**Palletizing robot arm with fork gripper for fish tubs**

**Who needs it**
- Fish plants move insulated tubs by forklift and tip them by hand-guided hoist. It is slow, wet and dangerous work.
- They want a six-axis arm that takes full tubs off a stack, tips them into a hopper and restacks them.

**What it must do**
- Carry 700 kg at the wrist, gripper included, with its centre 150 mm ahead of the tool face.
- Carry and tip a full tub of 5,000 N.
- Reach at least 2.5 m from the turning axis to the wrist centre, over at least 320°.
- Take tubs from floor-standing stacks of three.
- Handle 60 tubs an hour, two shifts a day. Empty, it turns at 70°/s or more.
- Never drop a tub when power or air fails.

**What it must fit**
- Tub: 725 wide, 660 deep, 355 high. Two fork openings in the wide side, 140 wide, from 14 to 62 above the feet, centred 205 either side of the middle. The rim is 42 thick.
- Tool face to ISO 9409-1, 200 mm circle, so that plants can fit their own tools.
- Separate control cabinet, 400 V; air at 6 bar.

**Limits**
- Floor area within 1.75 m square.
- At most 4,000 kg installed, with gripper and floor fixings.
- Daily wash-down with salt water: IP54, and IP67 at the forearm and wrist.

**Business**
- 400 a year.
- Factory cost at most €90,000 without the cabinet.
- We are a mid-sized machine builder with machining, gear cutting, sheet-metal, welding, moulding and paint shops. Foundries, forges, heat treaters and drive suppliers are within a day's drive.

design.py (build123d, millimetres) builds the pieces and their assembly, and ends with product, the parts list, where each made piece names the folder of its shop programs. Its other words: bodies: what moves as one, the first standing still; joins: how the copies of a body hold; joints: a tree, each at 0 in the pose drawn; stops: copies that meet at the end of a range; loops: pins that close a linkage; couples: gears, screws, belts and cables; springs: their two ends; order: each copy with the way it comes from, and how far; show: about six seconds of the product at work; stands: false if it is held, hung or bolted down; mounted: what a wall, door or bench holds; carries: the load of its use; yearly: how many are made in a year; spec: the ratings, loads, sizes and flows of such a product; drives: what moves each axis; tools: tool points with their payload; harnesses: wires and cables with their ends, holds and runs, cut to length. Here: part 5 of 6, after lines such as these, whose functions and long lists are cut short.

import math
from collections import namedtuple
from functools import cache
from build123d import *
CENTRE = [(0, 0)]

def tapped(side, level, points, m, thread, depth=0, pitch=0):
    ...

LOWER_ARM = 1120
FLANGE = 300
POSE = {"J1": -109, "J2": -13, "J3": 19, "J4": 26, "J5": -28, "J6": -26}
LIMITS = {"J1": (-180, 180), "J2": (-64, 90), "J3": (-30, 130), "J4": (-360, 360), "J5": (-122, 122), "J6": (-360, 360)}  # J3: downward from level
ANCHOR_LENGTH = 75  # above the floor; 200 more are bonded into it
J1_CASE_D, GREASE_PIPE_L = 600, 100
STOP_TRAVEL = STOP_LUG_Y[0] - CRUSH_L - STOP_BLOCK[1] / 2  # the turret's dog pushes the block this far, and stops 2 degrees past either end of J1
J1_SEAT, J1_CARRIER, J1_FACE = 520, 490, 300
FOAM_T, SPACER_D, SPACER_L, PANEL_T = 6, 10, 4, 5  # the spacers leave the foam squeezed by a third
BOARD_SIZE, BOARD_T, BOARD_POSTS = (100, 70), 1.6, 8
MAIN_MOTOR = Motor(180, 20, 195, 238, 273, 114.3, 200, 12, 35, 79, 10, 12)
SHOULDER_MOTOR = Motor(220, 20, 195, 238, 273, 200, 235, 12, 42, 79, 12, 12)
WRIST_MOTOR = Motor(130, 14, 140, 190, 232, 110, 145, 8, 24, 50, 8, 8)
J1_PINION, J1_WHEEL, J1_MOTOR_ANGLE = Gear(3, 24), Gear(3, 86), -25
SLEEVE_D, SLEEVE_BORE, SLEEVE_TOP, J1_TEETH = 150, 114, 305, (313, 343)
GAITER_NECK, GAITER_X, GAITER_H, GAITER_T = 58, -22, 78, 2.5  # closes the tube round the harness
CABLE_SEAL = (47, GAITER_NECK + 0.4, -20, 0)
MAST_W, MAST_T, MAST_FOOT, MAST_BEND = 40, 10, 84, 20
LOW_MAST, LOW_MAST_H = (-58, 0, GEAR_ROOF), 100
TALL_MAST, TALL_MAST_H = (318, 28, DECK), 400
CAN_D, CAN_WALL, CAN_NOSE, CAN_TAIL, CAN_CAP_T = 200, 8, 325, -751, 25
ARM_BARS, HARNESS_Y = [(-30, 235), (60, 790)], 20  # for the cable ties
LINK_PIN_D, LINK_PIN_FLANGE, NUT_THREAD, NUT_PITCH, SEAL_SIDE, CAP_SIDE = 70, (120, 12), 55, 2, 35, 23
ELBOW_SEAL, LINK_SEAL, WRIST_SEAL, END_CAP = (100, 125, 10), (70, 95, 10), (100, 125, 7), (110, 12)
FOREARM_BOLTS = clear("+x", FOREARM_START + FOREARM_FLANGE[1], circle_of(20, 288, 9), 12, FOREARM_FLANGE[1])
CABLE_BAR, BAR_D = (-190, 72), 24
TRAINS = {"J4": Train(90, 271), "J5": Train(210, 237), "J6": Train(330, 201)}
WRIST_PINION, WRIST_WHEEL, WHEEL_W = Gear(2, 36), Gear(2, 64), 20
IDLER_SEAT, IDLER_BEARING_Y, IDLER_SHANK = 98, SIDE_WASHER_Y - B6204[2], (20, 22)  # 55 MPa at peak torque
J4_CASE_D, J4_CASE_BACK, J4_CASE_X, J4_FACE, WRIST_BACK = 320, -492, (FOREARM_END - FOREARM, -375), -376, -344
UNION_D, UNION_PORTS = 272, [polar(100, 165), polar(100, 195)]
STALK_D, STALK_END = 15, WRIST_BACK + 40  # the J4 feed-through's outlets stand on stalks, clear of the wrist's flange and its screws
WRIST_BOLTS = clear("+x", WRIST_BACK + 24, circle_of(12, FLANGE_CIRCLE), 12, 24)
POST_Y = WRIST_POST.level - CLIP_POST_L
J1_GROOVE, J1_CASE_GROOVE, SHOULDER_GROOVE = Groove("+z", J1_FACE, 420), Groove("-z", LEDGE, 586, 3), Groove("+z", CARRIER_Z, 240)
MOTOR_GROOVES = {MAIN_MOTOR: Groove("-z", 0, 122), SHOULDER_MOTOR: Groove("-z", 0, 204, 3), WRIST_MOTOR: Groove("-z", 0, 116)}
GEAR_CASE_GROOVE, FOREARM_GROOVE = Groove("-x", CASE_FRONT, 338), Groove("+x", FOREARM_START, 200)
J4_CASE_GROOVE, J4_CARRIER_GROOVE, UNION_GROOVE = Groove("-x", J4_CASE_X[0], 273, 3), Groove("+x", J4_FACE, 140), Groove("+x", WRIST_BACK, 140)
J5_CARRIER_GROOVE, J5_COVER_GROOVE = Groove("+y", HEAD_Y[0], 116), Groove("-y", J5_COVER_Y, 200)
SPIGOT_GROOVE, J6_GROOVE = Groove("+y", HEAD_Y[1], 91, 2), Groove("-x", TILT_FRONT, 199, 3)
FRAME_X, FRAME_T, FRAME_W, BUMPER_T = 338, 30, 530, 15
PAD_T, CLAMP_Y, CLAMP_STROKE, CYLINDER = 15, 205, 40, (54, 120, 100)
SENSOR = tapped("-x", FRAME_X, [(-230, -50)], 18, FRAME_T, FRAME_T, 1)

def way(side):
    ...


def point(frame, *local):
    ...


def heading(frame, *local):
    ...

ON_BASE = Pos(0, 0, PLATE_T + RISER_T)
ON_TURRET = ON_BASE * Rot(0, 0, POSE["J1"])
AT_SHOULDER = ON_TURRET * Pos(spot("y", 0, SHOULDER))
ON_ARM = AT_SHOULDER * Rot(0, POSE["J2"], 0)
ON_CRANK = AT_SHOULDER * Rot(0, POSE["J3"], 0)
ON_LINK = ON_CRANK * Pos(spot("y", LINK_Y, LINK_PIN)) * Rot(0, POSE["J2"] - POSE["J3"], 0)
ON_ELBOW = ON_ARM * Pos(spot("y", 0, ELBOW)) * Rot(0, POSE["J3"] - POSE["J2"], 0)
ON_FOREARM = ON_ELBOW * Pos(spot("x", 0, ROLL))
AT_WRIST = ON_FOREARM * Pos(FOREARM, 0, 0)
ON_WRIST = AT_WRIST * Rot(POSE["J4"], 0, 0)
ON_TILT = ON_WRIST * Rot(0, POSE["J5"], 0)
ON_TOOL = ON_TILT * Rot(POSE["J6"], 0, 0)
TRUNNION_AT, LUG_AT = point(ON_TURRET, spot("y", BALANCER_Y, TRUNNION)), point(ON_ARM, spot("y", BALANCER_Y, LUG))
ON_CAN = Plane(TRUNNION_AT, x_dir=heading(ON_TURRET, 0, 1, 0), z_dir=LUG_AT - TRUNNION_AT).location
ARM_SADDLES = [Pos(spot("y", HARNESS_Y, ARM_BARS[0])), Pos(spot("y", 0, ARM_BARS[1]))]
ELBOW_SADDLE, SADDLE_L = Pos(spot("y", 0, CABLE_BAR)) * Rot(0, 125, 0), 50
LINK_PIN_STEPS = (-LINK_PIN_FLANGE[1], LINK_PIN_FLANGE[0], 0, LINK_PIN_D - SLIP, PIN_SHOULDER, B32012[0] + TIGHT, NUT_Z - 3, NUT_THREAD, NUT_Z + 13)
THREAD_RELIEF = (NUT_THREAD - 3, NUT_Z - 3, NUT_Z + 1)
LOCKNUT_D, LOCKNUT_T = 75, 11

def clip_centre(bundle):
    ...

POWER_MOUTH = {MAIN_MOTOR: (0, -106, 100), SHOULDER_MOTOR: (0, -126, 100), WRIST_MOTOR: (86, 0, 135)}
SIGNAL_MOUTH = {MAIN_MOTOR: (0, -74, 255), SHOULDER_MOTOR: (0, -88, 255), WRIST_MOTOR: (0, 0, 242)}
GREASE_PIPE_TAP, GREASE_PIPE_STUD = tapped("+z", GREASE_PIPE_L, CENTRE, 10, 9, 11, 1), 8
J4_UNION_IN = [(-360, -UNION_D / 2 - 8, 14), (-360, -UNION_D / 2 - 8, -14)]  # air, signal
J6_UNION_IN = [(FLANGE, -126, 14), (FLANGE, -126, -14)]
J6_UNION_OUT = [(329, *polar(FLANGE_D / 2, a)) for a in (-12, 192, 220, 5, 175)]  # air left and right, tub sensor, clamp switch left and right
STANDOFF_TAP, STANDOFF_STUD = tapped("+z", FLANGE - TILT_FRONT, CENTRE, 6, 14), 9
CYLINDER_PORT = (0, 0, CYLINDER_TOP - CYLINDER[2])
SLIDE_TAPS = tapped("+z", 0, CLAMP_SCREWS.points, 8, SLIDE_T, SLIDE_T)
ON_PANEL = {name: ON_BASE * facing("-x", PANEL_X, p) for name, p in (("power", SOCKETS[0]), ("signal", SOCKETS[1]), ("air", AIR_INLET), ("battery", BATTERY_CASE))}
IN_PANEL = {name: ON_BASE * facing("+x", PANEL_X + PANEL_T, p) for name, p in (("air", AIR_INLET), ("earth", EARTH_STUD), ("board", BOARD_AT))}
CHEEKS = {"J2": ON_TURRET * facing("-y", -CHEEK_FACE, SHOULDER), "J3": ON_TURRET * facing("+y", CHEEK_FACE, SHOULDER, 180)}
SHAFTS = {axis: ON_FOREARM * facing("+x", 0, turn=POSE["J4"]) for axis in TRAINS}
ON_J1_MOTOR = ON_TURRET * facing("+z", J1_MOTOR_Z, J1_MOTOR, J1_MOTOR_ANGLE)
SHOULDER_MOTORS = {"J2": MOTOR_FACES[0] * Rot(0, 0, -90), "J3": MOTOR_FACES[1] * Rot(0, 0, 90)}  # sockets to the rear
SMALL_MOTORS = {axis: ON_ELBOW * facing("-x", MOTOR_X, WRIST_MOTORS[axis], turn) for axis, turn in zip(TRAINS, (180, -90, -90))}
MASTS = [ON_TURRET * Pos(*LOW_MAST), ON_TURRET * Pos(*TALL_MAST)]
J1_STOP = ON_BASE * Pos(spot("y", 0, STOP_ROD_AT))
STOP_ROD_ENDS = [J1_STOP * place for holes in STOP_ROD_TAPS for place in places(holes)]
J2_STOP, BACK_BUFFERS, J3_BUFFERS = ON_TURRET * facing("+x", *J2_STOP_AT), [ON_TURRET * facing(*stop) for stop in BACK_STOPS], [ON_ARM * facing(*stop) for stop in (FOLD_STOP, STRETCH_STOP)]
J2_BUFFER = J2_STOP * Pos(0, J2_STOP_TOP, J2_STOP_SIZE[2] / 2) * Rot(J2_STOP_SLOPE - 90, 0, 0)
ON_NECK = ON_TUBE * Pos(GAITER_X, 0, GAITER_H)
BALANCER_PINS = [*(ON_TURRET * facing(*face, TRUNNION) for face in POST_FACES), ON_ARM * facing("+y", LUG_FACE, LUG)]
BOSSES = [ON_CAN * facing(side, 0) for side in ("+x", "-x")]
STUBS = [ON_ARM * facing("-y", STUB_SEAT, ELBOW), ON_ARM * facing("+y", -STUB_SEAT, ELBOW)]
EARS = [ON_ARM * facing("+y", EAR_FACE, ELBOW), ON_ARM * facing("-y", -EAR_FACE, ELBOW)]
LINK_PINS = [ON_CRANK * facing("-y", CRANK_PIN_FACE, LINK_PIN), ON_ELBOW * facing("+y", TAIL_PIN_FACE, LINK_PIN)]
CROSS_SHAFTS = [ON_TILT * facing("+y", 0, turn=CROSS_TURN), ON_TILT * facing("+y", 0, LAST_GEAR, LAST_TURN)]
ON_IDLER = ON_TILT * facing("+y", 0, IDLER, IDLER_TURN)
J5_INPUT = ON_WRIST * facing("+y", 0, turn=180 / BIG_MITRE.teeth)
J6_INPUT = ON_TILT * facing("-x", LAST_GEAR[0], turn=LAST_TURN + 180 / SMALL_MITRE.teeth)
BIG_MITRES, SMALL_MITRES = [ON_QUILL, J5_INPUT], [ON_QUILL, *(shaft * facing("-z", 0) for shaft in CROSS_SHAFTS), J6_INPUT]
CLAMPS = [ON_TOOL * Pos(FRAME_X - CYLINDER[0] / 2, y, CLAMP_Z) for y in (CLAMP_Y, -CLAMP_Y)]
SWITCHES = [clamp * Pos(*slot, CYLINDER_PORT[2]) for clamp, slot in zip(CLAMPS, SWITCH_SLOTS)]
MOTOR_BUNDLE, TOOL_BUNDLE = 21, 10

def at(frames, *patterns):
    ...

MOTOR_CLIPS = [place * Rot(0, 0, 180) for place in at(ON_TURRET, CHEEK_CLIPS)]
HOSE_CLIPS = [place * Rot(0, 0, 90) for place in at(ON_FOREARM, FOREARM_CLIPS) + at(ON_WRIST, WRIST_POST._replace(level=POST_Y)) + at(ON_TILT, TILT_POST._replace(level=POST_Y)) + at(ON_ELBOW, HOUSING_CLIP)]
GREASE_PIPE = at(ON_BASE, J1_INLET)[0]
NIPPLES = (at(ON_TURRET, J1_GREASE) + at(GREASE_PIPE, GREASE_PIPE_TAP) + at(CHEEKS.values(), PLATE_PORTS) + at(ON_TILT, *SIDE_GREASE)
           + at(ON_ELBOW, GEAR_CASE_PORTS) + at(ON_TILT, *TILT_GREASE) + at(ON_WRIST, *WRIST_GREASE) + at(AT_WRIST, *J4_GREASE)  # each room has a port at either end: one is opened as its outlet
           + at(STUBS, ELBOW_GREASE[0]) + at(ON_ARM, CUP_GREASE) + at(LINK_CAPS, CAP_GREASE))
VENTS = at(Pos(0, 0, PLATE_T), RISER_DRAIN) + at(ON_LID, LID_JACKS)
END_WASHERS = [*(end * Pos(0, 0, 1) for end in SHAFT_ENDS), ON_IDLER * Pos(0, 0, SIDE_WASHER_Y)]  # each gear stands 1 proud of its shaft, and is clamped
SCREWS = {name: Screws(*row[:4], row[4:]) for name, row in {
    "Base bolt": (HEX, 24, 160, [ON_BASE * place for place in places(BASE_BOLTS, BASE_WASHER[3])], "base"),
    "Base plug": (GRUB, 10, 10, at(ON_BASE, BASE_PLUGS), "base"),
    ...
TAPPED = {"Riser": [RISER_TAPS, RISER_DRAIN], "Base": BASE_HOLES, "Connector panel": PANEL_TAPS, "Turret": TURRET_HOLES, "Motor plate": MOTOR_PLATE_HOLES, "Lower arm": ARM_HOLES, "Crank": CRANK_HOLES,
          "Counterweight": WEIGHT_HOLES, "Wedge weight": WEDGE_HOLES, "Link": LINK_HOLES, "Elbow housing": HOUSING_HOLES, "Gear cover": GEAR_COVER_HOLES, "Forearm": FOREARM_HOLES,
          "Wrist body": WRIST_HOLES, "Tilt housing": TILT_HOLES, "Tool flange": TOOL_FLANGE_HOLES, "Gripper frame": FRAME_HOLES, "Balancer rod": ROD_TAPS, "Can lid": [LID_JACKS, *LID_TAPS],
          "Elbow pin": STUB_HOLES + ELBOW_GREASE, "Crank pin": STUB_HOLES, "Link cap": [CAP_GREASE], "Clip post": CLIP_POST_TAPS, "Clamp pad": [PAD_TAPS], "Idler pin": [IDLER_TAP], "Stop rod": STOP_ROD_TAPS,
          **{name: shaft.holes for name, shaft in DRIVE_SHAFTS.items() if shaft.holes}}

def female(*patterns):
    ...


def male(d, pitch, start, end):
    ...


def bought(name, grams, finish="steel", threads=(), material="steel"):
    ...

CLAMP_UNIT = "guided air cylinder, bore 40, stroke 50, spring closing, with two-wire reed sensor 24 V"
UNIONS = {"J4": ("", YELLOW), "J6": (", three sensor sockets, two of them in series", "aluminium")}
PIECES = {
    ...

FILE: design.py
    "Thrust bearing": bought("needle thrust bearing AXK 2035 with raceway washer LS 2035 and washer AS 2035, 20x35x5.75", 24),
    "Thrust washer": bought("thrust washer 20x32x1.5, PTFE on bronze", 6, "bronze", material="bronze"),
    **{f"{name} shim": bought(f"shim washers {size}, stacked to suit", grams) for name, size, grams in (("Small", "DIN 988, 20x28", 5), ("Thrust", "20x35", 10), ("Large", "DIN 988, 40x50", 11), ("Wheel", "85x95", 11), ("Cartridge", "100x125, in steps of 0.025", 34))},
    **{f"{name} circlip": {**bought(f"circlip DIN 471, {size}", grams, "blackened steel", material="spring steel"), "flexible": True} for name, size, grams in (("Small", "20x1.2", 1), ("Large", "40x1.75", 6))},
    "End washer": bought("shaft end washer 6.6x26x2", 8, "stainless steel"),
    "Large mitre gear": bought("mitre gear, module 3, 30 teeth, hardened and lapped, bore splined to order, 40 x 0.5 x 78", 950),
    "Small mitre gear": bought("mitre gear, module 3, 20 teeth, hardened and lapped, bore splined to order, 20 x 0.5 x 38", 220),
    **{f"{name} seal": bought("shaft seal NBR {}x{}x{}".format(*size), 50, "black rubber", material="rubber NBR") for name, size in (("Tube", ELBOW_SEAL), ("Wrist", WRIST_SEAL))},
    **{f"{name} seal": bought("shaft seal NBR {}x{}x{}, stainless spring".format(*size), 50, "black rubber", material="rubber NBR") for name, size in (("Link", LINK_SEAL), ("Elbow", ELBOW_SEAL), ("Crank", ELBOW_SEAL))},
    **{f"{name} O ring": bought(f"O-ring NBR {g.bore}x{g.cord}", g.bore * g.cord ** 2 // 320, "black rubber", material="rubber NBR") for name, g in {
        "J1": J1_GROOVE, "J1 case": J1_CASE_GROOVE, "Shoulder": SHOULDER_GROOVE, "Main motor": MOTOR_GROOVES[MAIN_MOTOR], "Shoulder motor": MOTOR_GROOVES[SHOULDER_MOTOR], "Wrist motor": MOTOR_GROOVES[WRIST_MOTOR], "Gear case": GEAR_CASE_GROOVE, "Forearm": FOREARM_GROOVE,
        "J4": J4_CASE_GROOVE, "Union": UNION_GROOVE, "J5": J5_CARRIER_GROOVE, "J5 cover": J5_COVER_GROOVE, "Spigot": SPIGOT_GROOVE, "J6": J6_GROOVE}.items()},
    **{f"{name} washer": {"bought": f"ISO7089 M{m}", "finish": finish} for name, m, finish in (("Anchor", 20, "stainless steel"), ("Base", 24, "blackened steel"), ("Bumper", 6, "stainless steel"))},
    **{f"{name} washer": bought("hardened washer for socket screws, 13x20x2, 400 HV", 3, "blackened steel") for name in ("Forearm", "Wrist")},
    "Anchor stud": {"bought": f"ROD M20x{ANCHOR_LENGTH}", "finish": "stainless steel"},
    "Anchor nut": {"bought": "ISO4032 M20", "finish": "stainless steel"},
    "Dowel": {"bought": "ISO2338 12x24"},
    "Cleat nut": {"bought": "ISO4032 M6", "finish": "stainless steel"},
    "Locknut": bought("self-locking bearing nut KM 11, M55x2", 160, threads=female(tapped("+z", LOCKNUT_T, CENTRE, NUT_THREAD, LOCKNUT_T, LOCKNUT_T, NUT_PITCH))),
    **{f"{name} washer": bought("shaft end washer 13x50x6", 86, finish) for name, finish in (("J1 pinion", "steel"), ("Stop rod", "zinc steel"))},
    "Pinion washer": bought("wide washer 8.4x30x3", 15),
    "Grease nipple": bought("grease nipple DIN 71412 A M10x1", 7, "zinc steel", male(10, 1, 0, -7)),
    "Grease pipe": bought(f"grease nipple extension M10x1, {GREASE_PIPE_L} long", 80, "zinc steel", male(10, 1, 0, -GREASE_PIPE_STUD) + female(GREASE_PIPE_TAP)),
    "J2 buffer": bought("buffer plate 130x60x15, polyurethane", 140, "black rubber", material="TPU"),
    **{f"{name} buffer": bought("stop buffer 70x70x32, polyurethane on steel", 620, "zinc steel") for name in ("Back", "J3")},
    "Power socket": bought("heavy-duty modular panel socket 24B with gasket, 500 V, 12 contacts 40 A, 24 contacts 16 A, earth", 320, "grey paint", material="aluminium"),
    "Signal socket": bought("heavy-duty panel socket 24B with gasket, 64 contacts 250 V 10 A", 300, "grey paint", material="aluminium"),
    "Battery case": bought("battery case with gasket, lid and four D cells, 6 V", 680, "black plastic", material="ABS"),
    "Air inlet": bought("bulkhead push-in fitting 6 mm, M14x1, with sealing ring", 30, "chrome", male(14, 1, 0, -22), "brass"),
    "Inlet nut": bought("thin nut M14x1", 4, "chrome", female(tapped("+z", 4, CENTRE, 14, 4, 4, 1)), "brass"),
    "Board post": bought("hexagon spacer M3x8, male and female", 2, "brass", male(3, 0.5, 0, -PANEL_T) + female(tapped("+z", BOARD_POSTS, CENTRE, 3, 6)), "brass"),
    "Standoff": bought(f"hexagon spacer M6x{STANDOFF_TAP.level}, male and female", 46, "stainless steel", male(6, 1, 0, -STANDOFF_STUD) + female(STANDOFF_TAP)),
    "Cable clip": bought(f"rubber-lined P-clip DIN 3016, {MOTOR_BUNDLE} mm", 16, "zinc steel"),
    "Hose clip": bought(f"rubber-lined P-clip DIN 3016, {TOOL_BUNDLE} mm", 11, "zinc steel"),
    **{f"{axis} union {part}": bought(f"rotary feed-through {axis}, one air way and four slip rings{more}", grams, finish, material="aluminium") for axis, (more, finish) in UNIONS.items() for part, grams in (("stator", 1300), ("rotor", 3400))},
    "Clamp cylinder": bought(CLAMP_UNIT, 1500, "aluminium", material="aluminium"),
    "Clamp switch": bought(CLAMP_UNIT, 8, "black plastic", material="PA6"),
    "Clamp slide": bought(CLAMP_UNIT, 800, "stainless steel", female(SLIDE_TAPS)),
    "Tub sensor": bought("photoelectric sensor M18x1, background suppression set to 25 mm, 24 V, M12 plug", 50, "stainless steel", male(18, 1, 0, -FRAME_T - 8)),
    "Tub": {**bought("insulated fish tub", 20000, "#ecd83c plastic", material="HDPE"), "prop": True},
}
for name, patterns in TAPPED.items():
    PIECES[name]["threads"] = female(*patterns)
PIECES["Link pin"]["threads"] = male(NUT_THREAD, NUT_PITCH, THREAD_RELIEF[2], LINK_PIN_STEPS[-1])


def copies(name, *numbers):
    return [f"{name}-{n}" for n in numbers]


def first(*names):
    return nth(1, *names)


def nth(number, *names):
    return [f"{name}-{number}" for name in names]


def pairs(*names):
    return nth(1, *names) + nth(2, *names)


def motor_case(prefix, *numbers):
    return [copy for part in ("stator", "brake", "encoder") for copy in copies(f"{prefix} motor {part}", *numbers)]


# ---- Bodies and joints
BODIES = {
    "base": ["Floor plate-1"],
    "turret": [*first("Turret", "J1 reducer carrier", "J1 O ring", "Tube seal", "Cable tube", "Low mast", "Tall mast"), *first("Cable gaiter", "Gaiter clip", "Cable seal", "Neck clip", "Tie pad", "J2 stop block", "J2 buffer"), *pairs("Back buffer"),
               *motor_case("Main", 1), *motor_case("Shoulder", 1, 2), "Main motor O ring-1", *pairs("Shoulder motor O ring"), *copies("Grease nipple", 1, 3, 4),
               *pairs("Shoulder reducer carrier", "Shoulder O ring", "Motor plate", "Hood flange", "Hood shell", "Hood end", "Balancer pin", "Cable clip")],
    "lower arm": [*first("Lower arm", "Shoulder reducer case", "Bearing 2214 outer", "Crank seal"), "Balancer pin-3", *pairs("J3 buffer", "Elbow shim", "Elbow pin", "Elbow bearing cone", "Elbow cover"),
                  *copies("Grease nipple", 15, 16, 17)],
    "crank": [*first("Crank", "Crank pin", "Bearing 2214 inner", "Counterweight", "Wedge weight", "Link pin", "Locknut"), "Shoulder reducer case-2", *pairs("Link bearing cone")],
    "link": ["Link-1", *pairs("Link seal", "Link cap"), *copies("Link bearing cup", 1, 2, 3, 4), *copies("Grease nipple", 18, 19)],
    "forearm": [*first("Elbow housing", "Elbow hood", "Gear cover", "Forearm", "J4 reducer case", "J4 union stator", "Bearing 6006 outer", "Bearing 6012 outer", "Gear case O ring", "Forearm O ring", "J4 O ring"), *nth(2, "Link pin", "Locknut"),
                *copies("Link bearing cone", 3, 4), *pairs("Elbow bearing cup", "Elbow seal", "End cap", "Hose clip"), "Hose clip-5", *motor_case("Wrist", 1, 2, 3), *copies("Wrist motor O ring", 1, 2, 3), *copies("Grease nipple", 7, 8, 13, 14),
                *first("Wheel shim", "Hood cleat"), *pairs("Pinion bearing", "Cleat nut"), "Dowel-3", *copies("Forearm washer", *range(1, len(FOREARM_BOLTS.points) + 1))],
    "wrist": [*first("Wrist body", "J4 reducer carrier", "J4 union rotor", "Cartridge shim", "Bearing cartridge", "J5 reducer carrier", "Support spigot", "Bearing 6820 inner", "Clip post", "J5 O ring", "Spigot O ring"), "Hose clip-3",
              *pairs("Bearing 6008 outer", "Union O ring"), *copies("Grease nipple", 11, 12), *pairs("Bearing 6204 outer"), *copies("Wrist washer", *range(1, len(WRIST_BOLTS.points) + 1))],
    "tilt": [*first("Tilt housing", "J5 reducer case", "J5 cover", "Bearing 6820 outer", "Wrist seal", "Idler pin", "Side gasket", "Side cover", "J6 reducer case", "J6 union stator", "J5 cover O ring", "J6 O ring"), "Hose clip-4",
             "Bearing holder-1", "Bearing 6204 inner-5", "End washer-7", *copies("Bearing 6204 outer", 3, 4), "Clip post-2", *pairs("Standoff"), *copies("Grease nipple", 5, 6, 9, 10)],
    "tool": [*first("Tool flange", "J6 reducer carrier", "J6 union rotor", "Gripper frame", "Tub sensor", "Tub"), *pairs("Dowel", "Fork", "Bumper", "Clamp cylinder", "Clamp switch"), *copies("Bumper washer", 1, 2, 3, 4)],
    "left clamp": nth(1, "Clamp slide", "Clamp jaw", "Clamp hook", "Clamp pad"),
    "right clamp": nth(2, "Clamp slide", "Clamp jaw", "Clamp hook", "Clamp pad"),
    "balancer can": [*first("Balancer can", "Can cap", "Can lid", "Can liner", "Liner ring", "Rod bush", "Rod wiper", "Balancer spring"), *pairs("Trunnion boss", "Trunnion bush", "Shim pack"), *copies("Vent plug", 2, 3)],
    "balancer rod": [*first("Balancer rod", "Rod end", "Rod nut", "Piston"), *copies("Shim pack", 3, 4)],
    "J1 stop": ["J1 stop block-1"],
    "J1 input": first("J1 reducer input", "Centre gear"),
    "J1 rotor": first("Main motor rotor", "J1 pinion", "J1 pinion washer"),
    "J2 rotor": ["Shoulder motor rotor-1", "Shoulder reducer input-1"],
    "J3 rotor": ["Shoulder motor rotor-2", "Shoulder reducer input-2"],
    **{f"{axis} rotor": [*nth(n, "Wrist motor rotor", "Pinion washer"), f"{axis} pinion-1"] for n, axis in enumerate(TRAINS, 1)},
    "J4 shaft": first("J4 shaft", "J4 wheel", "J4 reducer input", "Bearing 6012 inner", "Bearing 6910 outer"),
    "J5 shaft": [*first("J5 shaft", "J5 wheel", "J5 coupling", "J5 quill", "Large mitre gear", "Large shim", "Bearing 6910 inner", "Bearing 3206 outer"), *pairs("Bearing 6008 inner", "Needle bearing"), *copies("Large circlip", 1, 3)],
    "J6 shaft": [*first("J6 shaft", "J6 wheel", "Small mitre gear", "End washer", "Thrust bearing", "Thrust washer", "Thrust shim", "Small circlip", "Bearing 6006 inner", "Bearing 3206 inner"), "Small shim-4"],
    "J5 input": ["J5 reducer input-1", *nth(2, "Large mitre gear", "Large shim", "Large circlip")],
    "cross shaft": [*first("Cross shaft", "Side gear"), "Small mitre gear-2", "Small shim-1", *pairs("Bearing 6204 inner"), *copies("End washer", 2, 3)],
    "idler": ["Idler gear-1", "Bearing 6204 outer-5"],
    "last shaft": [*nth(2, "Cross shaft", "Side gear"), "Small mitre gear-3", "Small shim-2", *copies("Bearing 6204 inner", 3, 4), *copies("End washer", 4, 5)],
    "J6 input": ["J6 reducer input-1", "Small mitre gear-4", "Small shim-3", "End washer-6"],
}
for name, s in SCREWS.items():
    for k in range(len(s.places)):
        BODIES[s.bodies[k * len(s.bodies) // len(s.places)]].append(f"{name}-{k + 1}")


def hinge(name, on, moves, frame, axis="+z"):
    joint = {"name": name, "type": "hinge", "on": on, "moves": moves or name, "at": frame.position, "axis": heading(frame, way(axis))}
    return {**joint, "range": [limit - POSE[name] for limit in LIMITS[name]]} if name in LIMITS else joint


JOINTS = [
    hinge("J1", "base", "turret", ON_TURRET * Pos(0, 0, J1_FACE)),
    hinge("J2", "turret", "lower arm", AT_SHOULDER, "+y"),
    {**hinge("J3", "turret", "crank", AT_SHOULDER, "+y"), "after": {"J2": sum(LIMITS["J3"]) / 2 - POSE["J2"]}},  # J3 less J2 stays within -70 and +64, between two buffers, so toward its ends J2 has to follow
    hinge("elbow", "lower arm", "forearm", ON_ELBOW, "+y"),
    hinge("link", "crank", None, ON_LINK, "+y"),
    hinge("J4", "forearm", "wrist", AT_WRIST * Pos(J4_FACE, 0, 0), "+x"),
    hinge("J5", "wrist", "tilt", ON_WRIST, "+y"),
    hinge("J6", "tilt", "tool", ON_TILT * Pos(FLANGE, 0, 0), "+x"),
    *({"name": name, "type": "slide", "on": "tool", "moves": name, "at": clamp.position, "axis": heading(clamp, 0, 0, 1), "range": [0, CLAMP_STROKE]} for name, clamp in zip(("left clamp", "right clamp"), CLAMPS)),
    hinge("balancer can", "turret", None, ON_CAN, "+x"),
    {"name": "balancer rod", "type": "slide", "on": "balancer can", "moves": "balancer rod", "at": point(ON_CAN, 0, 0, CAN_NOSE), "axis": heading(ON_CAN, 0, 0, 1)},
    {"name": "J1 stop", "type": "slide", "on": "base", "moves": "J1 stop", "at": J1_STOP.position, "axis": heading(J1_STOP, 0, 1, 0), "range": [-STOP_TRAVEL, STOP_TRAVEL]},  # slides freely; the turret takes it along over its last 10 degrees
    hinge("J1 input", "turret", None, ON_TURRET * Pos(0, 0, SLEEVE_TOP)),
    hinge("J1 rotor", "turret", None, ON_J1_MOTOR),
    hinge("J2 rotor", "turret", None, SHOULDER_MOTORS["J2"], "-z"),
    hinge("J3 rotor", "turret", None, SHOULDER_MOTORS["J3"]),
    *(hinge(f"{axis} rotor", "forearm", None, SMALL_MOTORS[axis], "-z") for axis in TRAINS),
    *(hinge(f"{axis} shaft", "forearm", None, SHAFTS[axis] * Pos(0, 0, t.teeth)) for axis, t in TRAINS.items()),
    hinge("J5 input", "wrist", None, J5_INPUT),
    hinge("cross shaft", "tilt", None, CROSS_SHAFTS[0]),
    hinge("idler", "tilt", None, ON_IDLER * Pos(0, 0, IDLER_BEARING_Y)),
    hinge("last shaft", "tilt", None, CROSS_SHAFTS[1]),
    hinge("J6 input", "tilt", None, J6_INPUT, "-z"),
]


def couple(follows, drive, ratio, follower, driver, **more):
    return {"follows": follows, "drive": drive, "ratio": ratio, "between": [follower, driver], **more}


# The J5 train also turns with J4, and the J6 train with J4 and J5; each couple names its main share only
COUPLES = [
    couple("J1 input", "J1", 63, "J1 reducer input-1", "J1 reducer carrier-1", unit=True),
    couple("J1 rotor", "J1 input", -J1_WHEEL.teeth / J1_PINION.teeth, "J1 pinion-1", "Centre gear-1"),
    couple("J2 rotor", "J2", -292, "Shoulder reducer input-1", "Shoulder reducer case-1", unit=True),
    couple("J3 rotor", "J3", -292, "Shoulder reducer input-2", "Shoulder reducer case-2", unit=True),
    couple("J4 shaft", "J4", 129, "J4 reducer input-1", "J4 reducer carrier-1", unit=True),
    couple("J5 input", "J5", -129, "J5 reducer input-1", "J5 reducer case-1", unit=True),
    couple("J5 shaft", "J5 input", -1, "Large mitre gear-1", "Large mitre gear-2"),
    couple("J6 input", "J6", 81, "J6 reducer input-1", "J6 reducer carrier-1", unit=True),
    couple("last shaft", "J6 input", -1, "Small mitre gear-3", "Small mitre gear-4"),
    couple("idler", "last shaft", -1, "Idler gear-1", "Side gear-2"),
    couple("cross shaft", "idler", -1, "Side gear-1", "Idler gear-1"),
    couple("J6 shaft", "cross shaft", 1, "Small mitre gear-1", "Small mitre gear-2"),
    *(couple(f"{axis} rotor", f"{axis} shaft", -WRIST_WHEEL.teeth / WRIST_PINION.teeth, f"{axis} pinion-1", f"{axis} wheel-1") for axis in TRAINS),
]


def joined(kind, host, *guests):
    return [[guest, host, kind] for guest in guests]


JOINS = [
    *joined("weld", "Floor plate-1", "Riser-1"),  # MIG fillets
    *joined("weld", "Balancer can-1", "Can cap-1", *pairs("Trunnion boss")),
    *(join for n in (1, 2) for join in joined("weld", f"Hood shell-{n}", *nth(n, "Hood flange", "Hood end"))),  # TIG
    *joined("weld", "Gripper frame-1", *pairs("Fork")),  # TIG in a fixture, 10 mm fillets all round, on both faces
    *([f"Clamp hook-{n}", f"Clamp jaw-{n}", "weld"] for n in (1, 2)),
    *joined("press", "J1 reducer carrier-1", "Tube seal-1"),
    *joined("press", "Lower arm-1", *first("Bearing 2214 outer", "Crank seal")),
    *joined("press", "Crank pin-1", "Bearing 2214 inner-1"),
    *joined("press", "Can cap-1", *first("Rod bush", "Rod wiper")),
    *([f"Trunnion bush-{n}", f"Trunnion boss-{n}", "press"] for n in (1, 2)),
    *joined("press", "Link-1", *pairs("Link seal"), *copies("Link bearing cup", 1, 2, 3, 4)),
    *([f"Link bearing cone-{n}", f"Link pin-{(n + 1) // 2}", "press"] for n in (1, 2, 3, 4)),
    *joined("press", "Elbow housing-1", *pairs("Elbow bearing cup", "Elbow seal", "End cap"), "Dowel-3"),
    *joined("press", "Gear cover-1", *pairs("Pinion bearing")),
    *joined("press", "J6 wheel-1", *first("Bearing 6006 inner", "Bearing 3206 inner")),
    *joined("press", "J5 wheel-1", "Bearing 6910 inner-1"),
    *joined("press", "J4 wheel-1", *first("Bearing 6012 inner", "J4 shaft")),
    *joined("press", "J5 quill-1", *pairs("Bearing 6008 inner", "Needle bearing")),
    *joined("press", "Support spigot-1", "Bearing 6820 inner-1"),
    *joined("press", "Tilt housing-1", *first("Bearing 6820 outer", "Wrist seal", "Idler pin")),
    *([f"Bearing 6204 inner-{n}", f"Cross shaft-{(n + 1) // 2}", "press"] for n in (1, 2, 3, 4)),
    *joined("press", "Idler gear-1", "Bearing 6204 outer-5"),
    *joined("press", "J6 union rotor-1", *pairs("Dowel")),
    *joined("snap", "J5 quill-1", *copies("Large circlip", 1, 3)),
    *joined("snap", "J5 reducer input-1", "Large circlip-2"),
    *joined("snap", "J6 shaft-1", "Small circlip-1"),
    *joined("press", "Cable tube-1", "Cable gaiter-1"),
    *joined("clamp", "Cable gaiter-1", "Gaiter clip-1", "Neck clip-1"),
    *joined("press", "Cable gaiter-1", "Cable seal-1"),
    *joined("glue", "Low mast-1", "Tie pad-1"),
    *joined("glue", "Base-1", *pairs("J1 buffer")),  # bedded on the lugs in adhesive sealant
    *joined("glue", "Turret-1", "Cable tube-1"),  # anaerobic retaining compound, which also seals it
    *joined("glue", "J2 stop block-1", "J2 buffer-1"),
    *(["Tub-1", fork, "rests"] for fork in pairs("Fork")),
]


# ---- Order of assembly
def put(names, frame=None, side="+z", travel=100):
    step = {"put": [names] if isinstance(names, str) else names}
    return step if frame is None else {**step, "from": heading(frame, way(side)), "travel": travel}


def led(name, frame, *moves):
    return {"put": [name], "path": [point(frame, *move) - frame.position for move in moves]}


def drive_in(name, share=1, of=1):
    """Steps for one share of these screws, a step for each direction."""
    s, steps = SCREWS[name], []
    for k in range((share - 1) * len(s.places) // of, share * len(s.places) // of):
        step = put(f"{name}-{k + 1}", s.places[k], travel=s.length + 3)
        if steps and (steps[-1]["from"] - step["from"]).length < 1e-6:
            steps[-1]["put"] += step["put"]
        else:
            steps.append(step)
    return steps


def feed_in(name, frame):
    """Steps for screws that stand behind a wider part: each comes in from the side, after its washer."""
    s, axis = SCREWS[f"{name} screw"], heading(frame, 1, 0, 0)
    outward = [(offset - axis * offset.dot(axis)).normalized() for offset in (place.position - frame.position for place in s.places)]
    return [{"put": [f"{name} {part}-{k}"], "path": [axis * (s.length + 3), side * 150]} for k, side in enumerate(outward, 1) for part in ("washer", "screw")]


def group(name, *steps):
    return {"group": name, "steps": list(steps)}


def motor(prefix, n):
    return [*motor_case(prefix, n), f"{prefix} motor rotor-{n}"]


def fit_motor(prefix, n, of, frame):
    name = f"{prefix} motor {n}"
    return [group(name, put(motor(prefix, n)), put(f"{prefix} motor O ring-{n}", frame, "-z")), put("@" + name, frame), *drive_in(f"{prefix} motor screw", n, of)]


def reducer(prefix, n=1):
    return [f"{prefix} reducer {part}-{n}" for part in ("case", "carrier", "input")]


def bearing(size, n=1):
    return nth(n, f"Bearing {size} inner", f"Bearing {size} outer")


def taper(prefix, n):
    return nth(n, f"{prefix} bearing cone", f"{prefix} bearing cup")


def close_end(n):
    return [put(f"End washer-{n}", END_WASHERS[n - 1], travel=15), *drive_in("End screw", n, len(END_WASHERS))]


def small_mitre_steps(n, end):
    return [*(put(name, SMALL_MITRES[n - 1], travel=40) for name in (f"Small shim-{n - 1}" if n > 1 else "Thrust shim-1", f"Small mitre gear-{n}")), *close_end(end)]


def big_mitre_steps(n):
    return [put(name, BIG_MITRES[n - 1], travel=60) for name in nth(n, "Large shim", "Large mitre gear", "Large circlip")]


def cross_shaft_steps(n, holder):
    return [put(f"Cross shaft-{n}"), put(bearing(6204, 2 * n - 1), ON_TILT, "-y"), put(holder, ON_TILT, "+y"), put(bearing(6204, 2 * n), ON_TILT, "+y"), *small_mitre_steps(n + 1, 2 * n)]


def nipples(*numbers):
    return [put(f"Grease nipple-{n}", NIPPLES[n - 1], travel=15) for n in numbers]


def clip(n):
    name = f"Cable clip-{n}" if n <= 2 else f"Hose clip-{n - 2}"
    return [put(name, (MOTOR_CLIPS + HOSE_CLIPS)[n - 1], travel=20), *drive_in("Clip screw", n, 7)]


def back_buffer_steps(n, sign):
    return [put(f"Back buffer-{n}", BACK_BUFFERS[n - 1]), *(led(name, ON_TURRET, (-60, 0, 0), (0, -sign * 200, 0)) for name in copies("Back buffer screw", *range(4 * n - 3, 4 * n + 1)))]


def shoulder_steps(n, cheek):
    return [put(reducer("Shoulder", n), cheek, travel=200), *drive_in("Shoulder case screw", n, 2), put(f"Shoulder O ring-{n}", cheek), put(f"Motor plate-{n}", cheek),
            *drive_in("Carrier screw", n, 2), *drive_in("Motor plate screw", n, 2), *nipples(n + 2), *drive_in("Outlet plug", n, 2), *fit_motor("Shoulder", n, 2, cheek)]


def hood_steps(n, cheek):
    return [group(f"hood {n}", put(f"Hood shell-{n}"), put(f"Hood flange-{n}", cheek, "-z"), put(f"Hood end-{n}", cheek)), put(f"@hood {n}", cheek, travel=320), *drive_in("Hood screw", n, 2)]


def train_steps(n, axis, *fitted):
    screw = drive_in("J6 pinion screw") if axis == "J6" else drive_in("Long pinion screw", n, 2)
    return [put(f"{axis} pinion-1", SHAFTS[axis], travel=140), put(f"Pinion washer-{n}", SHAFTS[axis]), *screw,
            group(f"{axis} wheel", put(f"{axis} wheel-1"), *(put(names, SHAFTS[axis], side) for names, side in fitted)), put(f"@{axis} wheel", SHAFTS[axis], travel=140)]


def link_end_steps(n, pin):
    """A tube through the open eye backs the first cone while the pin is pressed in; the second cone then goes on, and the locknut preloads the pair."""
    return [put(f"Link pin-{n}", pin, "-z", 160), *drive_in("Link pin screw", n, 2), put(f"Link bearing cone-{2 * n}", pin, travel=45),
            put(f"Locknut-{n}", pin, travel=30), put(f"Link cap-{n}", pin, travel=30), *drive_in("Link cap screw", n, 2), *nipples(17 + n)]


def clamp_steps(n, clamp):
    return [put(nth(n, "Clamp cylinder", "Clamp slide", "Clamp switch"), clamp, "-x"), *drive_in("Cylinder screw", n, 2),
            group(f"jaw {n}", put(f"Clamp jaw-{n}"), put(f"Clamp hook-{n}", clamp, "-z"), put(f"Clamp pad-{n}", clamp, "-z"), *drive_in("Pad screw", n, 2)), put(f"@jaw {n}", clamp), *drive_in("Jaw screw", n, 2)]


# The works build the robot on a stand, and it is set on its floor plate on site; here it is built on the plate
ORDER = [
    put("Floor plate-1"), put("Riser-1", ON_BASE), put("Vent plug-1", VENTS[0], travel=15), *(put(copies(f"Anchor {part}", *range(1, 17)), ON_BASE) for part in ("stud", "washer", "nut")),
    put("Base-1", ON_BASE), put(copies("Base washer", *range(1, 9)), ON_BASE, travel=200), *drive_in("Base bolt"), put("Guard-1", ON_BASE, "-y"), *drive_in("Guard screw"),
    *drive_in("Base plug"), put(["J1 stop block-1", *pairs("J1 buffer")], ON_BASE), put("Stop rod-1", ON_BASE, "+y", 600),
    *(put(f"Stop rod washer-{n}", end, travel=15) for n, end in enumerate(STOP_ROD_ENDS, 1)), *drive_in("Stop rod screw"),
    group("J1 reducer", put(reducer("J1")), put(first("Tube seal", "J1 case O ring"), ON_BASE, "-z")), put("@J1 reducer", ON_BASE, travel=200), *drive_in("J1 case screw"), put("Grease pipe-1", GREASE_PIPE),
    put("J1 O ring-1", ON_BASE), put("Centre gear-1", ON_BASE), *drive_in("Centre gear screw"),
    put("Turret-1", ON_BASE), *drive_in("Turret screw"), put("Cable tube-1", ON_BASE, travel=250), put("Cable gaiter-1", ON_BASE), put("Gaiter clip-1", ON_BASE), put("Cable seal-1", ON_BASE), put("Neck clip-1", ON_BASE),
    *nipples(1, 2), *drive_in("Deck plug"), *drive_in("Cheek plug"), *drive_in("Cheek screw"), *back_buffer_steps(1, -1), *back_buffer_steps(2, 1),
    group("J1 motor", put(motor("Main", 1)), put("Main motor O ring-1", ON_BASE, "-z"), put("J1 pinion-1", ON_BASE, "-z"), put("J1 pinion washer-1", ON_BASE, "-z"), *drive_in("J1 pinion screw")),
    put("@J1 motor", ON_BASE, travel=950), *drive_in("Main motor screw"), put(first("Low mast", "Tall mast"), ON_BASE, travel=900), *drive_in("Mast screw"), put("Tie pad-1", MASTS[0], "+x", 20),
    group("J2 stop", put("J2 stop block-1"), put("J2 buffer-1", J2_BUFFER)), put("@J2 stop", J2_STOP), *drive_in("J2 stop screw"),
    group("lower arm", put("Lower arm-1"), put("Bearing 2214 outer-1", ON_ARM, "+y"), put("Crank seal-1", ON_ARM, "+y"), *nipples(17), *(put(f"J3 buffer-{n}", stop) for n, stop in enumerate(J3_BUFFERS, 1)), *drive_in("J3 buffer screw")),
    put("@lower arm", ON_ARM, travel=600), *shoulder_steps(1, CHEEKS["J2"]),
    group("crank", put("Crank-1"), put("Wedge weight-1", ON_CRANK, "+y"), *drive_in("Wedge screw")), put("@crank", ON_CRANK, "-x", 900),
    # The crank's bearing centres the J3 reducer: both motor plates float in their pilots until the two axes have been swung, and are tightened then.
    group("crank pin", put("Crank pin-1"), put("Bearing 2214 inner-1", ON_CRANK, "-y")), put("@crank pin", ON_CRANK, "+y", 320), *drive_in("Crank pin screw"), *shoulder_steps(2, CHEEKS["J3"]),
    group("balancer", put("Balancer can-1"), put("Can cap-1", ON_CAN), *(put(f"Trunnion boss-{n}", boss) for n, boss in enumerate(BOSSES, 1)),
          *(put(f"Trunnion bush-{n}", boss) for n, boss in enumerate(BOSSES, 1)), put("Rod bush-1", ON_CAN), put("Rod wiper-1", ON_CAN), put("Can liner-1", ON_CAN, "-z", 1200), put("Liner ring-1", ON_CAN, "-z"), put("Balancer spring-1", ON_CAN, "-z", 1200),
          put("Balancer rod-1", ON_CAN, travel=1200), group("rod end", put("Rod end-1"), put("Rod nut-1", ON_CAN, "-z")), put("@rod end", ON_CAN),
          put("Piston-1", ON_CAN, "-z", 150), *drive_in("Piston screw"), put("Can lid-1", ON_CAN, "-z"), *drive_in("Lid screw")),
    # Two jack screws in the lid push the rod out until its eye lines up, and come out once the pins are in.
    put("@balancer", ON_CAN, "-z", 700), put(copies("Shim pack", 1, 2, 3, 4), ON_CAN, "+y", 150), *(put(f"Balancer pin-{n}", pin, travel=70) for n, pin in enumerate(BALANCER_PINS, 1)), *drive_in("Pin screw"),
    put(copies("Vent plug", 2, 3), ON_CAN, "-z", 15),
    group("elbow", put("Elbow housing-1"), *(put(names, stub, "-z") for n, stub in enumerate(STUBS, 1) for names in (f"End cap-{n}", taper("Elbow", n), f"Elbow seal-{n}")),
          *nipples(7, 8), *drive_in("Drain plug"), *drive_in("Lug screw"),
          *(step for n, frame in enumerate(SMALL_MOTORS.values(), 1) for step in fit_motor("Wrist", n, 3, frame))),
    put("@elbow", ON_ARM, travel=400), *(put(name, ear, travel=160) for n, ear in enumerate(EARS, 1) for name in nth(n, "Elbow shim", "Elbow pin")), *drive_in("Elbow pin screw"),
    *nipples(15, 16), *(put(f"Elbow cover-{n}", ear) for n, ear in enumerate(EARS, 1)), *drive_in("Elbow cover screw"),
    group("link", put("Link-1"), *(put(names, pin, side) for n, pin in enumerate(LINK_PINS, 1) for names, side in ((taper("Link", 2 * n - 1), "-z"), (f"Link bearing cup-{2 * n}", "+z"), (f"Link seal-{n}", "-z")))),
    put("@link", ON_CRANK, "-x", 700), *link_end_steps(1, LINK_PINS[0]), *link_end_steps(2, LINK_PINS[1]), put("Counterweight-1", ON_CRANK, "-y"), *drive_in("Weight screw"),
    *train_steps(3, "J6", (bearing(6006), "-z"), (bearing(3206), "+z")), *train_steps(2, "J5", (bearing(6910), "+z")), *train_steps(1, "J4", (bearing(6012), "+z"), ("J4 shaft-1", "+z")),
    put("Wheel shim-1", ON_ELBOW, "+x", 600), put("Dowel-3", ON_ELBOW, "+x"),
    group("gear cover", put("Gear cover-1"), *drive_in("Cover plug"), put(pairs("Pinion bearing"), ON_ELBOW, "-x"), put("Gear case O ring-1", ON_ELBOW, "-x"), put("Forearm O ring-1", ON_ELBOW, "+x")),
    put("@gear cover", ON_ELBOW, "+x", 600), *drive_in("Gear cover screw"),
    put("Forearm-1", ON_ELBOW, "+x", 600), *feed_in("Forearm", ON_FOREARM),
    group("J4 reducer", put(reducer("J4")), put("J4 O ring-1", ON_ELBOW, "-x"), put("Union O ring-1", ON_ELBOW, "+x")), put("@J4 reducer", ON_ELBOW, "+x", 500), *drive_in("J4 case screw"), *nipples(13, 14),
    put(first("J4 union stator", "J4 union rotor"), ON_WRIST, "+x", 400), *drive_in("Union screw"), put("Union O ring-2", ON_WRIST, "+x", 400),
    put("J5 shaft-1", ON_WRIST, "+x", 700), put("J5 coupling-1", ON_WRIST, "+x"), put("Cartridge shim-1", ON_WRIST, "+x"),
    group("cartridge", put("J5 quill-1"), put("Needle bearing-1", ON_WRIST, "-x"), put("Needle bearing-2", ON_WRIST, "+x"), put(bearing(6008, 2), ON_WRIST, "+x"), put("Bearing cartridge-1", ON_WRIST, "-x", 300),
          put(bearing(6008, 1), ON_WRIST, "-x"), put("Large circlip-3", ON_WRIST, "-x"), *big_mitre_steps(1), put("J6 shaft-1", ON_WRIST, "-x", 350), put("Thrust bearing-1", ON_WRIST, "+x"), *small_mitre_steps(1, 1),
          *(put(name, ON_WRIST, "-x", 760) for name in ("Thrust washer-1", "Small shim-4", "Small circlip-1"))),
    put("@cartridge", ON_WRIST, "+x", 800), put("Wrist body-1", ON_WRIST, "+x", 400), *feed_in("Wrist", ON_WRIST), put("Spigot O ring-1", ON_WRIST, "+y"), *nipples(11, 12),
    group("tilt", put("Tilt housing-1"), put(first("Wrist seal", "Idler pin"), ON_TILT, "+y"), *nipples(5, 6, 9, 10)), put("@tilt", ON_TILT, "+x", 300),
    group("last shaft", *cross_shaft_steps(2, "Bearing holder-1")), put("@last shaft", ON_TILT, "+y", 120), *drive_in("Holder screw"),
    # The support bearing goes in first and centres the tilt housing; the J5 reducer's case floats in its pilot until its screws are tightened.
    group("support", *cross_shaft_steps(1, "Support spigot-1"), put(bearing(6820), ON_WRIST, "-y")), put("@support", ON_WRIST, "+y", 120), *drive_in("Spigot screw"),
    group("J5 drive", put(reducer("J5")), put("J5 O ring-1", ON_WRIST, "+y"), put("J5 cover O ring-1", ON_WRIST, "-y"), *big_mitre_steps(2)), put("@J5 drive", ON_WRIST, "-y"),

    *drive_in("J5 carrier screw"), *drive_in("J5 case screw"), put("J5 cover-1", ON_WRIST, "-y"), *drive_in("J5 cover screw"),
    put(pairs("Side gear"), ON_TILT, "+y"), group("idler", put("Idler gear-1"), put(bearing(6204, 5), ON_TILT, "-y")), put("@idler", ON_TILT, "+y"), *close_end(3), *close_end(5), *close_end(7),
    put("Side gasket-1", ON_TILT, "+y"), put("Side cover-1", ON_TILT, "+y"), *drive_in("Side cover screw"),
    group("J6 drive", put(reducer("J6")), put("J6 O ring-1", ON_TILT, "-x"), *small_mitre_steps(4, 6)), put("@J6 drive", ON_TILT, "+x"), *drive_in("J6 case screw"), put("Tool flange-1", ON_TILT, "+x"), *drive_in("Flange screw"),
    *drive_in("Post stud"), put(pairs("Clip post"), ON_TILT, "-y"), put(pairs("Standoff"), ON_TILT, "+x"),
    put("Dowel-1", ON_TILT, "+x"), put(first("J6 union stator", "J6 union rotor"), ON_TILT, "+x"), put("Dowel-2", ON_TILT, "+x"), *drive_in("Stay screw"),
    group("gripper", put("Gripper frame-1"), put(pairs("Fork"), ON_TOOL, "+x"), put(pairs("Bumper"), ON_TOOL, "+x"), put(copies("Bumper washer", 1, 2, 3, 4), ON_TOOL, "+x"), *drive_in("Bumper screw"), put("Tub sensor-1", ON_TOOL, "-x"),
          *clamp_steps(1, CLAMPS[0]), *clamp_steps(2, CLAMPS[1])), put("@gripper", ON_TOOL, "+x"), *drive_in("Gripper screw"),
    group("panel", put("Connector panel-1"), put(first("Power socket", "Signal socket", "Battery case", "Air inlet"), ON_BASE, "-x"), *drive_in("Socket screw"), *drive_in("Earth screw"),
          put(["Inlet nut-1", *copies("Board post", 1, 2, 3, 4)], ON_BASE, "+x"), put("Encoder board-1", ON_BASE, "+x"), *drive_in("Board screw")),
    put("Panel gasket-1", ON_BASE, "-x"), put(copies("Panel spacer", *range(1, 9)), ON_BASE, "-x"), *(step for n in range(1, 8) for step in clip(n)), put("@panel", ON_BASE, "-x"), *drive_in("Panel screw"),
    *hood_steps(1, CHEEKS["J2"]), *hood_steps(2, CHEEKS["J3"]), put("Canopy-1", ON_BASE, "-x"), *drive_in("Canopy screw"),
    group("elbow hood", put("Elbow hood-1"), put("Hood cleat-1", ON_ELBOW, "+y"), *drive_in("Cleat screw"), put(pairs("Cleat nut"), ON_ELBOW, "-y")), put("@elbow hood", ON_ELBOW, travel=300), *drive_in("Elbow hood screw"),
    {**put("Tub-1", ON_TOOL, "+x", 850), "aside": {name: heading(ON_TOOL, 0, 0, 1) * CLAMP_STROKE for name in BODIES["left clamp"] + BODIES["right clamp"]}},  # the clamps open
]


# ---- Wiring. The controller stands in a cabinet of its own; the wiring ends at the base's two sockets.
# Rail         Source                                   Load                                    Way
# 3 x 400 V    six servo amplifiers in the cabinet      J1 to J3 22 A each, J4 to J6 11 A each  Power socket, arm harness, M40 and M23 plugs
# 24 V, 6 A    brake relay in the cabinet               six spring-applied brakes, 1 A each     Power socket, arm harness, the same plugs
# 5 V, 1.2 A   axis card in the cabinet                 six serial encoders with motor sensors  Signal socket, encoder board, M12 plugs
# 6 V, 1 mA    four D cells, by fuse and diode          the encoders' turn counters             Battery case, encoder board, M12 plugs
# 24 V, 0.2 A  input card in the cabinet                tub sensor; clamp switches, in series   Signal socket, both feed-throughs
# Air, 6 bar   3/2 valve in the cabinet                 opens both clamps; springs shut them    Air inlet, both feed-throughs
# The cabinet fuses each rail. Its two-channel stop chain, with the gates of the cell's fence, drops the amplifiers' contactors and the brake relay.
# Signal socket: pins 1 to 16 are the encoders', 41 to 44 the gripper's. The arm moves a tub only while TUB and HOOKED are both on.
# Each motor's earth core earths its casting, and the panel's earth screw the base.
# The motor cables are sheathed and screened. In the base and J1's tube they are stripped, so that their cores take the twist, and run in one sleeve;
# their screens are clamped in the motors' plugs, and go on from the stripped ends as one earth wire. The encoder cables' screens reach the base through the board's posts.
SOCKET_BACK, BUNDLE_X = -12, GAITER_X - LOW_MAST[0]
POWER_CORES = [("U", "brown"), ("V", "black"), ("PE", "green-yellow"), ("W", "grey"), ("BK", "red"), ("BKC", "blue")]
GRIPPER_CORES = [("+24V", "brown", 0.2), ("HOOKED", "white", 0.02), ("0V", "blue", 0.2), ("TUB", "black", 0.02)]
SIGNAL_ROW, GRIPPER_PINS = -35, 40
MOTOR_PLUGS = [("Main motor %s-1", ON_J1_MOTOR, MAIN_MOTOR, "-y"), *((f"Shoulder motor %s-{n}", frame, SHOULDER_MOTOR, "-y") for n, frame in enumerate(SHOULDER_MOTORS.values(), 1)),
               *((f"Wrist motor %s-{n}", frame, WRIST_MOTOR, "+z") for n, frame in enumerate(SMALL_MOTORS.values(), 1))]
ANGLED = {end: {"exit": heading(ON_TURRET, way(side))} for end, side in (("m1", "+z"), ("m2", "-z"), ("m3", "-z"), ("e2", "+y"), ("e3", "-y"))}


def plug(copy, by, frame, mouth, out, **more):
    return {"on": copy, "by": by, "at": point(frame, *mouth), "out": heading(frame, way(out) if isinstance(out, str) else Vector(*out)), **more}


def contacts(copy, frame, pins):
    """Spring terminals on the back of a panel socket."""
    middle = [sum(p[k] for p in pins.values()) / len(pins) for k in (0, 1)]
    return plug(copy, "spring", frame, (*middle, SOCKET_BACK), "-z", pins={str(pin): point(frame, *p, SOCKET_BACK) for pin, p in pins.items()})


def grid(count, first_row, skipped=0):
    return {k + 1: (7 * (k % 4 - 1.5), first_row + 7 * (k // 4)) for k in range(skipped, skipped + count)}


def tie(copy, frame, place, along):
    return {"tie": copy, "at": point(frame, *place), "along": heading(frame, *along)}


def clipped(copy, frame, bundle):
    return {"by": copy, "at": point(frame, clip_centre(bundle)), "along": heading(frame, 0, 1, 0)}


def via(frame, *points):
    return [point(frame, *p) for p in points]


def braided(*run):
    return {"via": list(run), "cover": "braid"}


def sleeved(*run):
    return {"via": list(run), "cover": "sleeve"}


def hose(start, end):
    return {"kind": "PU hose 6x4", "d": 6, "from": start, "to": end}


def gripper_cable(start, end, skipped=0):
    return {"kind": "4x0.25 robot cable", "d": 4.7, "from": start, "to": end, "cores": [[net, str(skipped + pin), str(pin), colour, amps] for pin, (net, colour, amps) in enumerate(GRIPPER_CORES, 1)]}


def sensor_cable(start, end):
    return {"kind": "3x0.25 robot cable", "d": 4.3, "from": start, "to": end, "cores": [core for core in gripper_cable(start, end)["cores"] if core[0] != "HOOKED"]}


def switch_cable(*nets):
    cores = [[net, pin, pin, colour, 0.02] for net, pin, colour in zip(nets, "14", ("brown", "blue"))]
    return lambda start, end: {"kind": "2x0.14 robot cable", "d": 3, "from": start, "to": end, "cores": cores}


def motor_cores(n):
    """Net, pin at the socket, pin at the motor, colour, size and amps."""
    size, amps = (10, 22) if n <= 3 else (2.5, 11)  # at the axes' rated torque, to which the amplifiers hold the mean current
    return [("PE" if net == "PE" else f"{net}{n}", 6 * n - 6 + pin, pin, colour, *((0.5, 1) if "BK" in net else (size, amps * (net != "PE")))) for pin, (net, colour) in enumerate(POWER_CORES, 1)]


def motor_cable(n):
    cores = [[net, str(near), str(far), f"{colour} {size} mm2", amps] for net, near, far, colour, size, amps in motor_cores(n)]
    size, d = (10, 17.5) if n <= 3 else (2.5, 11)
    return {"kind": f"4x{size} screened robot cable 600 V with brake pair", "d": d, "from": "jackets", "to": f"m{n}", "cores": cores}


def stripped_cores(n):
    return [[net, f"power.{pin}", f"jackets.{pin}", f"{size} mm2 flex 600 V {colour}", amps] for net, pin, _, colour, size, amps in motor_cores(n)]


def encoder_nets(n):
    return ["+5V", "GND", f"RQ{n}", f"XRQ{n}", "VBAT", "GND", "SCREEN"]


def encoder_cable(n):
    cores = zip(encoder_nets(n), ("red", "black", "green", "yellow", "brown", "white", "grey"), (0.2, 0.2, 0.02, 0.02, 0.01, 0.01, 0))
    return {"kind": "3x2x0.14 screened robot cable", "d": 4.8, "from": f"x{n}", "to": f"e{n}", "cores": [[net, str(pin), str(pin), colour, amps] for pin, (net, colour, amps) in enumerate(cores, 1)]}


CONTROLLER_NETS = ["+5V", "+5V", "GND", "GND", *(net for n in range(1, 7) for net in encoder_nets(n)[2:4])]
PANEL_HARNESS = {
    "name": "Encoder link", "after": "Board screw-4",
    "ends": {"socket": contacts("Signal socket-1", ON_PANEL["signal"], grid(16, SIGNAL_ROW)), "board": {"board": "Encoder board-1", "ref": "J8"}},
    "runs": [{"via": ["socket", 180, *via(ON_BASE, (-412, 85, 122), (-408, 140, 108)), "board"], "cover": "twisted"}],
    "wires": [[net, f"socket.{pin}", f"board.{pin}", f"AWG24 {'red' if pin < 3 else 'black' if pin < 5 else 'green' if pin % 2 else 'yellow'}", 0.6 if pin < 5 else 0.02] for pin, net in enumerate(CONTROLLER_NETS, 1)],
}
BATTERY_HARNESS = {
    "name": "Battery lead", "after": "Board screw-4",
    "ends": {"case": plug("Battery case-1", "lead", ON_PANEL["battery"], (0, 0, -8), "-z"), "board": {"board": "Encoder board-1", "ref": "J7"}},
    "runs": [{"via": ["case", 115, *via(ON_BASE, (-425, 192, 138)), "board"], "cover": "twisted"}],
    "wires": [["BAT", "case.1", "board.1", "AWG24 red", 0.01], ["GND", "case.2", "board.2", "AWG24 black", 0.01]],
}
ARM_HARNESS = {
    "name": "Arm", "after": "Clip screw-7",
    "ends": {
        "power": contacts("Power socket-1", ON_PANEL["power"], grid(38, -15)),
        "jackets": {"by": "strip", "body": "turret", "at": point(ON_NECK, 0, 0, CABLE_SEAL[2] - 10), "along": heading(ON_NECK, 0, 0, 1)},  # under the seal
        "earth": plug("Earth screw-1", "ring M5", IN_PANEL["earth"], (0, 0, 0), "+y", row=heading(ON_BASE, 1, 0, 0)),
        "signal": contacts("Signal socket-1", ON_PANEL["signal"], grid(4, SIGNAL_ROW, GRIPPER_PINS)),
        "air": plug("Air inlet-1", "fitting", ON_PANEL["air"], (0, 0, -22), "-z"),
        **{f"x{n}": {"board": "Encoder board-1", "ref": f"J{n}", "keyed": "numbered sleeves"} for n in range(1, 7)},
        **{f"m{n}": plug(copy % "stator", "M40 6" if n <= 3 else "M23 6", frame, POWER_MOUTH[size], out, keyed="numbered sleeves", **ANGLED.get(f"m{n}", {})) for n, (copy, frame, size, out) in enumerate(MOTOR_PLUGS, 1)},
        **{f"e{n}": plug(copy % "encoder", "M12 8", frame, SIGNAL_MOUTH[size], out, keyed="numbered sleeves", **ANGLED.get(f"e{n}", {})) for n, (copy, frame, size, out) in enumerate(MOTOR_PLUGS, 1)},
        "union air": plug("J4 union stator-1", "fitting", AT_WRIST, J4_UNION_IN[0], "-y"),
        "union signal": plug("J4 union stator-1", "M8 4", AT_WRIST, J4_UNION_IN[1], "-y"),
    },
    "holds": {
        "encoders": {"at": point(ON_BASE, -365, 135, 66), "along": heading(ON_BASE, 1, -1.5, 0)},
        "base": tie("Base-1", ON_BASE, (-235, 0, 46), (1, 0, 0)),
        "low mast": tie("Tie pad-1", MASTS[0], (BUNDLE_X, 0, LOW_MAST_H - 7), (0, 0, 1)),  # the tie goes round pad and mast
        "tall mast": tie("Tall mast-1", MASTS[1], (-MAST_T - 13, 0, TALL_MAST_H - 15), (0, 0, 1)),
        "left cheek": clipped("Cable clip-1", MOTOR_CLIPS[0], MOTOR_BUNDLE),
        "right cheek": clipped("Cable clip-2", MOTOR_CLIPS[1], MOTOR_BUNDLE),
        "low bar": tie("Lower arm-1", ON_ARM * ARM_SADDLES[0], (BAR_D, 0, SADDLE_L - 15), (0, 0, 1)),
        "high bar": tie("Lower arm-1", ON_ARM * ARM_SADDLES[1], (-BAR_D, 0, SADDLE_L - 15), (0, 0, 1)),
        "elbow": tie("Elbow housing-1", ON_ELBOW * ELBOW_SADDLE, (-BAR_D, 0, SADDLE_L - 15), (0, 0, -1)),
        "gear case": clipped("Hose clip-5", HOSE_CLIPS[4], TOOL_BUNDLE),
        "forearm 1": clipped("Hose clip-1", HOSE_CLIPS[0], TOOL_BUNDLE),
        "forearm 2": clipped("Hose clip-2", HOSE_CLIPS[1], TOOL_BUNDLE),
    },
    "runs": [
        sleeved("power", 285, "base"),
        ["earth", 225, *via(ON_BASE, (-450, -170, 125), (-420, -100, 110)), "power"],
        ["signal", 280, "base"],
        ["air", 300, "base"],
        *([f"x{n}", length, "encoders"] for n, length in enumerate((95, 105, 120, 95, 105, 120), 1)),
        braided("encoders", 210, "base"),
        sleeved("base", 590, *via(ON_BASE, (-90, 0, 50), (-5, 0, 150), (0, 0, 300)), "jackets"),
        ["jackets", 45, "low mast"],
        braided("low mast", 435, *via(ON_TURRET, (-30, -50, 590), (25, -165, 625)), "m1"),
        ["low mast", 440, *via(ON_TURRET, (-15, -30, 590), (10, -130, 660), (60, -215, 660)), "e1"],
        *(braided("low mast", 435, *via(ON_TURRET, (-5, sign * 110, 575)), cheek) for cheek, sign in (("right cheek", -1), ("left cheek", 1))),
        *(braided(cheek, length, *via(ON_TURRET, (x, sign * y, z)), f"{end}{n}") for cheek, sign, n in (("right cheek", -1, 2), ("left cheek", 1, 3))
          for end, length, (x, y, z) in (("m", 505, (170, 490, 680)), ("e", 605, (200, 520, 740)))),
        braided("low mast", 635, *via(ON_TURRET, (10, 70, 605), (150, 115, 560), (270, 60, 610)), "tall mast"),
        braided("tall mast", 530, *via(AT_SHOULDER, (-20, HARNESS_Y, 10)), "low bar"),
        braided("low bar", 585, "high bar"),
        braided("high bar", 585, *via(ON_ELBOW, (-25, 0, -50)), "elbow"),
        braided("elbow", 480, *via(ON_ELBOW, (-235, -25, 220), (-140, -75, 340)), "m4"),
        ["elbow", 420, *via(ON_ELBOW, (-250, 0, 220), (-200, 0, 335)), "e4"],
        *(braided("elbow", length, *via(ON_ELBOW, (x, sign * y, z)), f"{end}{n}") for sign, n in ((-1, 5), (1, 6)) for end, length, (x, y, z) in (("m", 410, (-205, 55, 235)), ("e", 295, (-225, 55, 175)))),
        braided("elbow", 775, *via(ON_ELBOW, (-235, -95, 160), (-110, -220, 255)), "gear case", 305, *via(ON_FOREARM, (350, -228, 0)), "forearm 1", 185, "forearm 2"),
        ["forearm 2", 335, *via(ON_FOREARM, (790, -180, 14), (885, -205, 14)), "union air"],
        ["forearm 2", 330, *via(ON_FOREARM, (790, -185, -5), (890, -220, -14)), "union signal"],
    ],
    "wires": [["PE", "power.37", "earth.1", "10 mm2 flex green-yellow"], *(core for n in range(1, 7) for core in stripped_cores(n)), ["PE", "power.38", "jackets.38", "10 mm2 flex green-yellow"]],
    "cables": [*(cable(n) for cable in (motor_cable, encoder_cable) for n in range(1, 7)), hose("air", "union air"), gripper_cable("signal", "union signal", GRIPPER_PINS)],
}
WRIST_HARNESS = {
    "name": "Wrist", "after": "Clip screw-6",
    "ends": {"air in": plug("J4 union rotor-1", "fitting", ON_WRIST, (STALK_END, *UNION_PORTS[0]), "+x"), "signal in": plug("J4 union rotor-1", "M8 4", ON_WRIST, (STALK_END, *UNION_PORTS[1]), "+x"),
             "air out": plug("J6 union stator-1", "fitting", ON_TILT, J6_UNION_IN[0], "-x"), "signal out": plug("J6 union stator-1", "M8 4", ON_TILT, J6_UNION_IN[1], "-x")},
    "holds": {"wrist": clipped("Hose clip-3", HOSE_CLIPS[2], TOOL_BUNDLE), "tilt": clipped("Hose clip-4", HOSE_CLIPS[3], TOOL_BUNDLE)},
    "runs": [["air in", 165, "wrist"], ["signal in", 155, "wrist"], braided("wrist", 380, *via(ON_WRIST, (-20, POST_Y - 35, 0)), "tilt"), ["tilt", 180, "air out"], ["tilt", 155, "signal out"]],
    "cables": [hose("air in", "air out"), gripper_cable("signal in", "signal out")],
}


def gripper_lead(name, port, by, far, length, points, cable):
    return {"name": name, "after": "Clip screw-6", "ends": {"union": plug("J6 union rotor-1", by, ON_TOOL, port, (0, *port[1:])), "far": far},
            "runs": [["union", length, *via(ON_TOOL, *points), "far"]], "cables": [cable("union", "far")]}


HARNESSES = [
    PANEL_HARNESS, BATTERY_HARNESS, ARM_HARNESS, WRIST_HARNESS,
    *(gripper_lead(f"Clamp hose {n}", port, "fitting", plug(f"Clamp cylinder-{n}", "fitting", clamp, CYLINDER_PORT, "-z"), 150, [], hose) for n, (port, clamp) in enumerate(zip(J6_UNION_OUT, CLAMPS), 1)),
    gripper_lead("Sensor lead", J6_UNION_OUT[2], "M8 4", plug("Tub sensor-1", "M12 4", at(ON_TOOL, SENSOR)[0], (0, 0, 35), "+z"), 245, [(315, -160, -125), (240, -215, -110)], sensor_cable),
    *(gripper_lead(f"Switch lead {n}", port, "M8 4", plug(f"Clamp switch-{n}", "lead", switch, (0, 0, 0), "-z"), 150, [], switch_cable(*nets))
      for n, (port, switch, nets) in enumerate(zip(J6_UNION_OUT[3:], SWITCHES, (("+24V", "LEFT"), ("LEFT", "HOOKED"))), 1)),
]


def drive(axis, prefix, n, rated, peak, speed, **more):
    return {"joint": axis, "by": nth(n, f"{prefix} motor stator", f"{prefix} motor rotor"), "rated": rated, "peak": peak, "speed": speed, "brake": True, **more}


product = {
    "name": "Six-axis parallel-link robot with a fork gripper for fish tubs",
    "yearly": 400,
    "pieces": PIECES,
    "bodies": BODIES,
    "joins": JOINS,
    "joints": JOINTS,
    # The bearing between crank and lower arm lies on the axis of J2 and J3, and is no loop of its own
    "loops": [{"between": ["link", "forearm"], "at": point(ON_LINK, 0, 0, LOWER_ARM), "axis": heading(ON_LINK, 0, 1, 0)},
              {"between": ["balancer rod", "lower arm"], "at": LUG_AT, "axis": heading(ON_ARM, 0, 1, 0)}],
    "couples": COUPLES,
    "stops": [{"joint": "J1 stop", "at": sign * STOP_TRAVEL, "between": ["J1 stop block-1", f"J1 buffer-{n}"]} for n, sign in ((1, 1), (2, -1))],
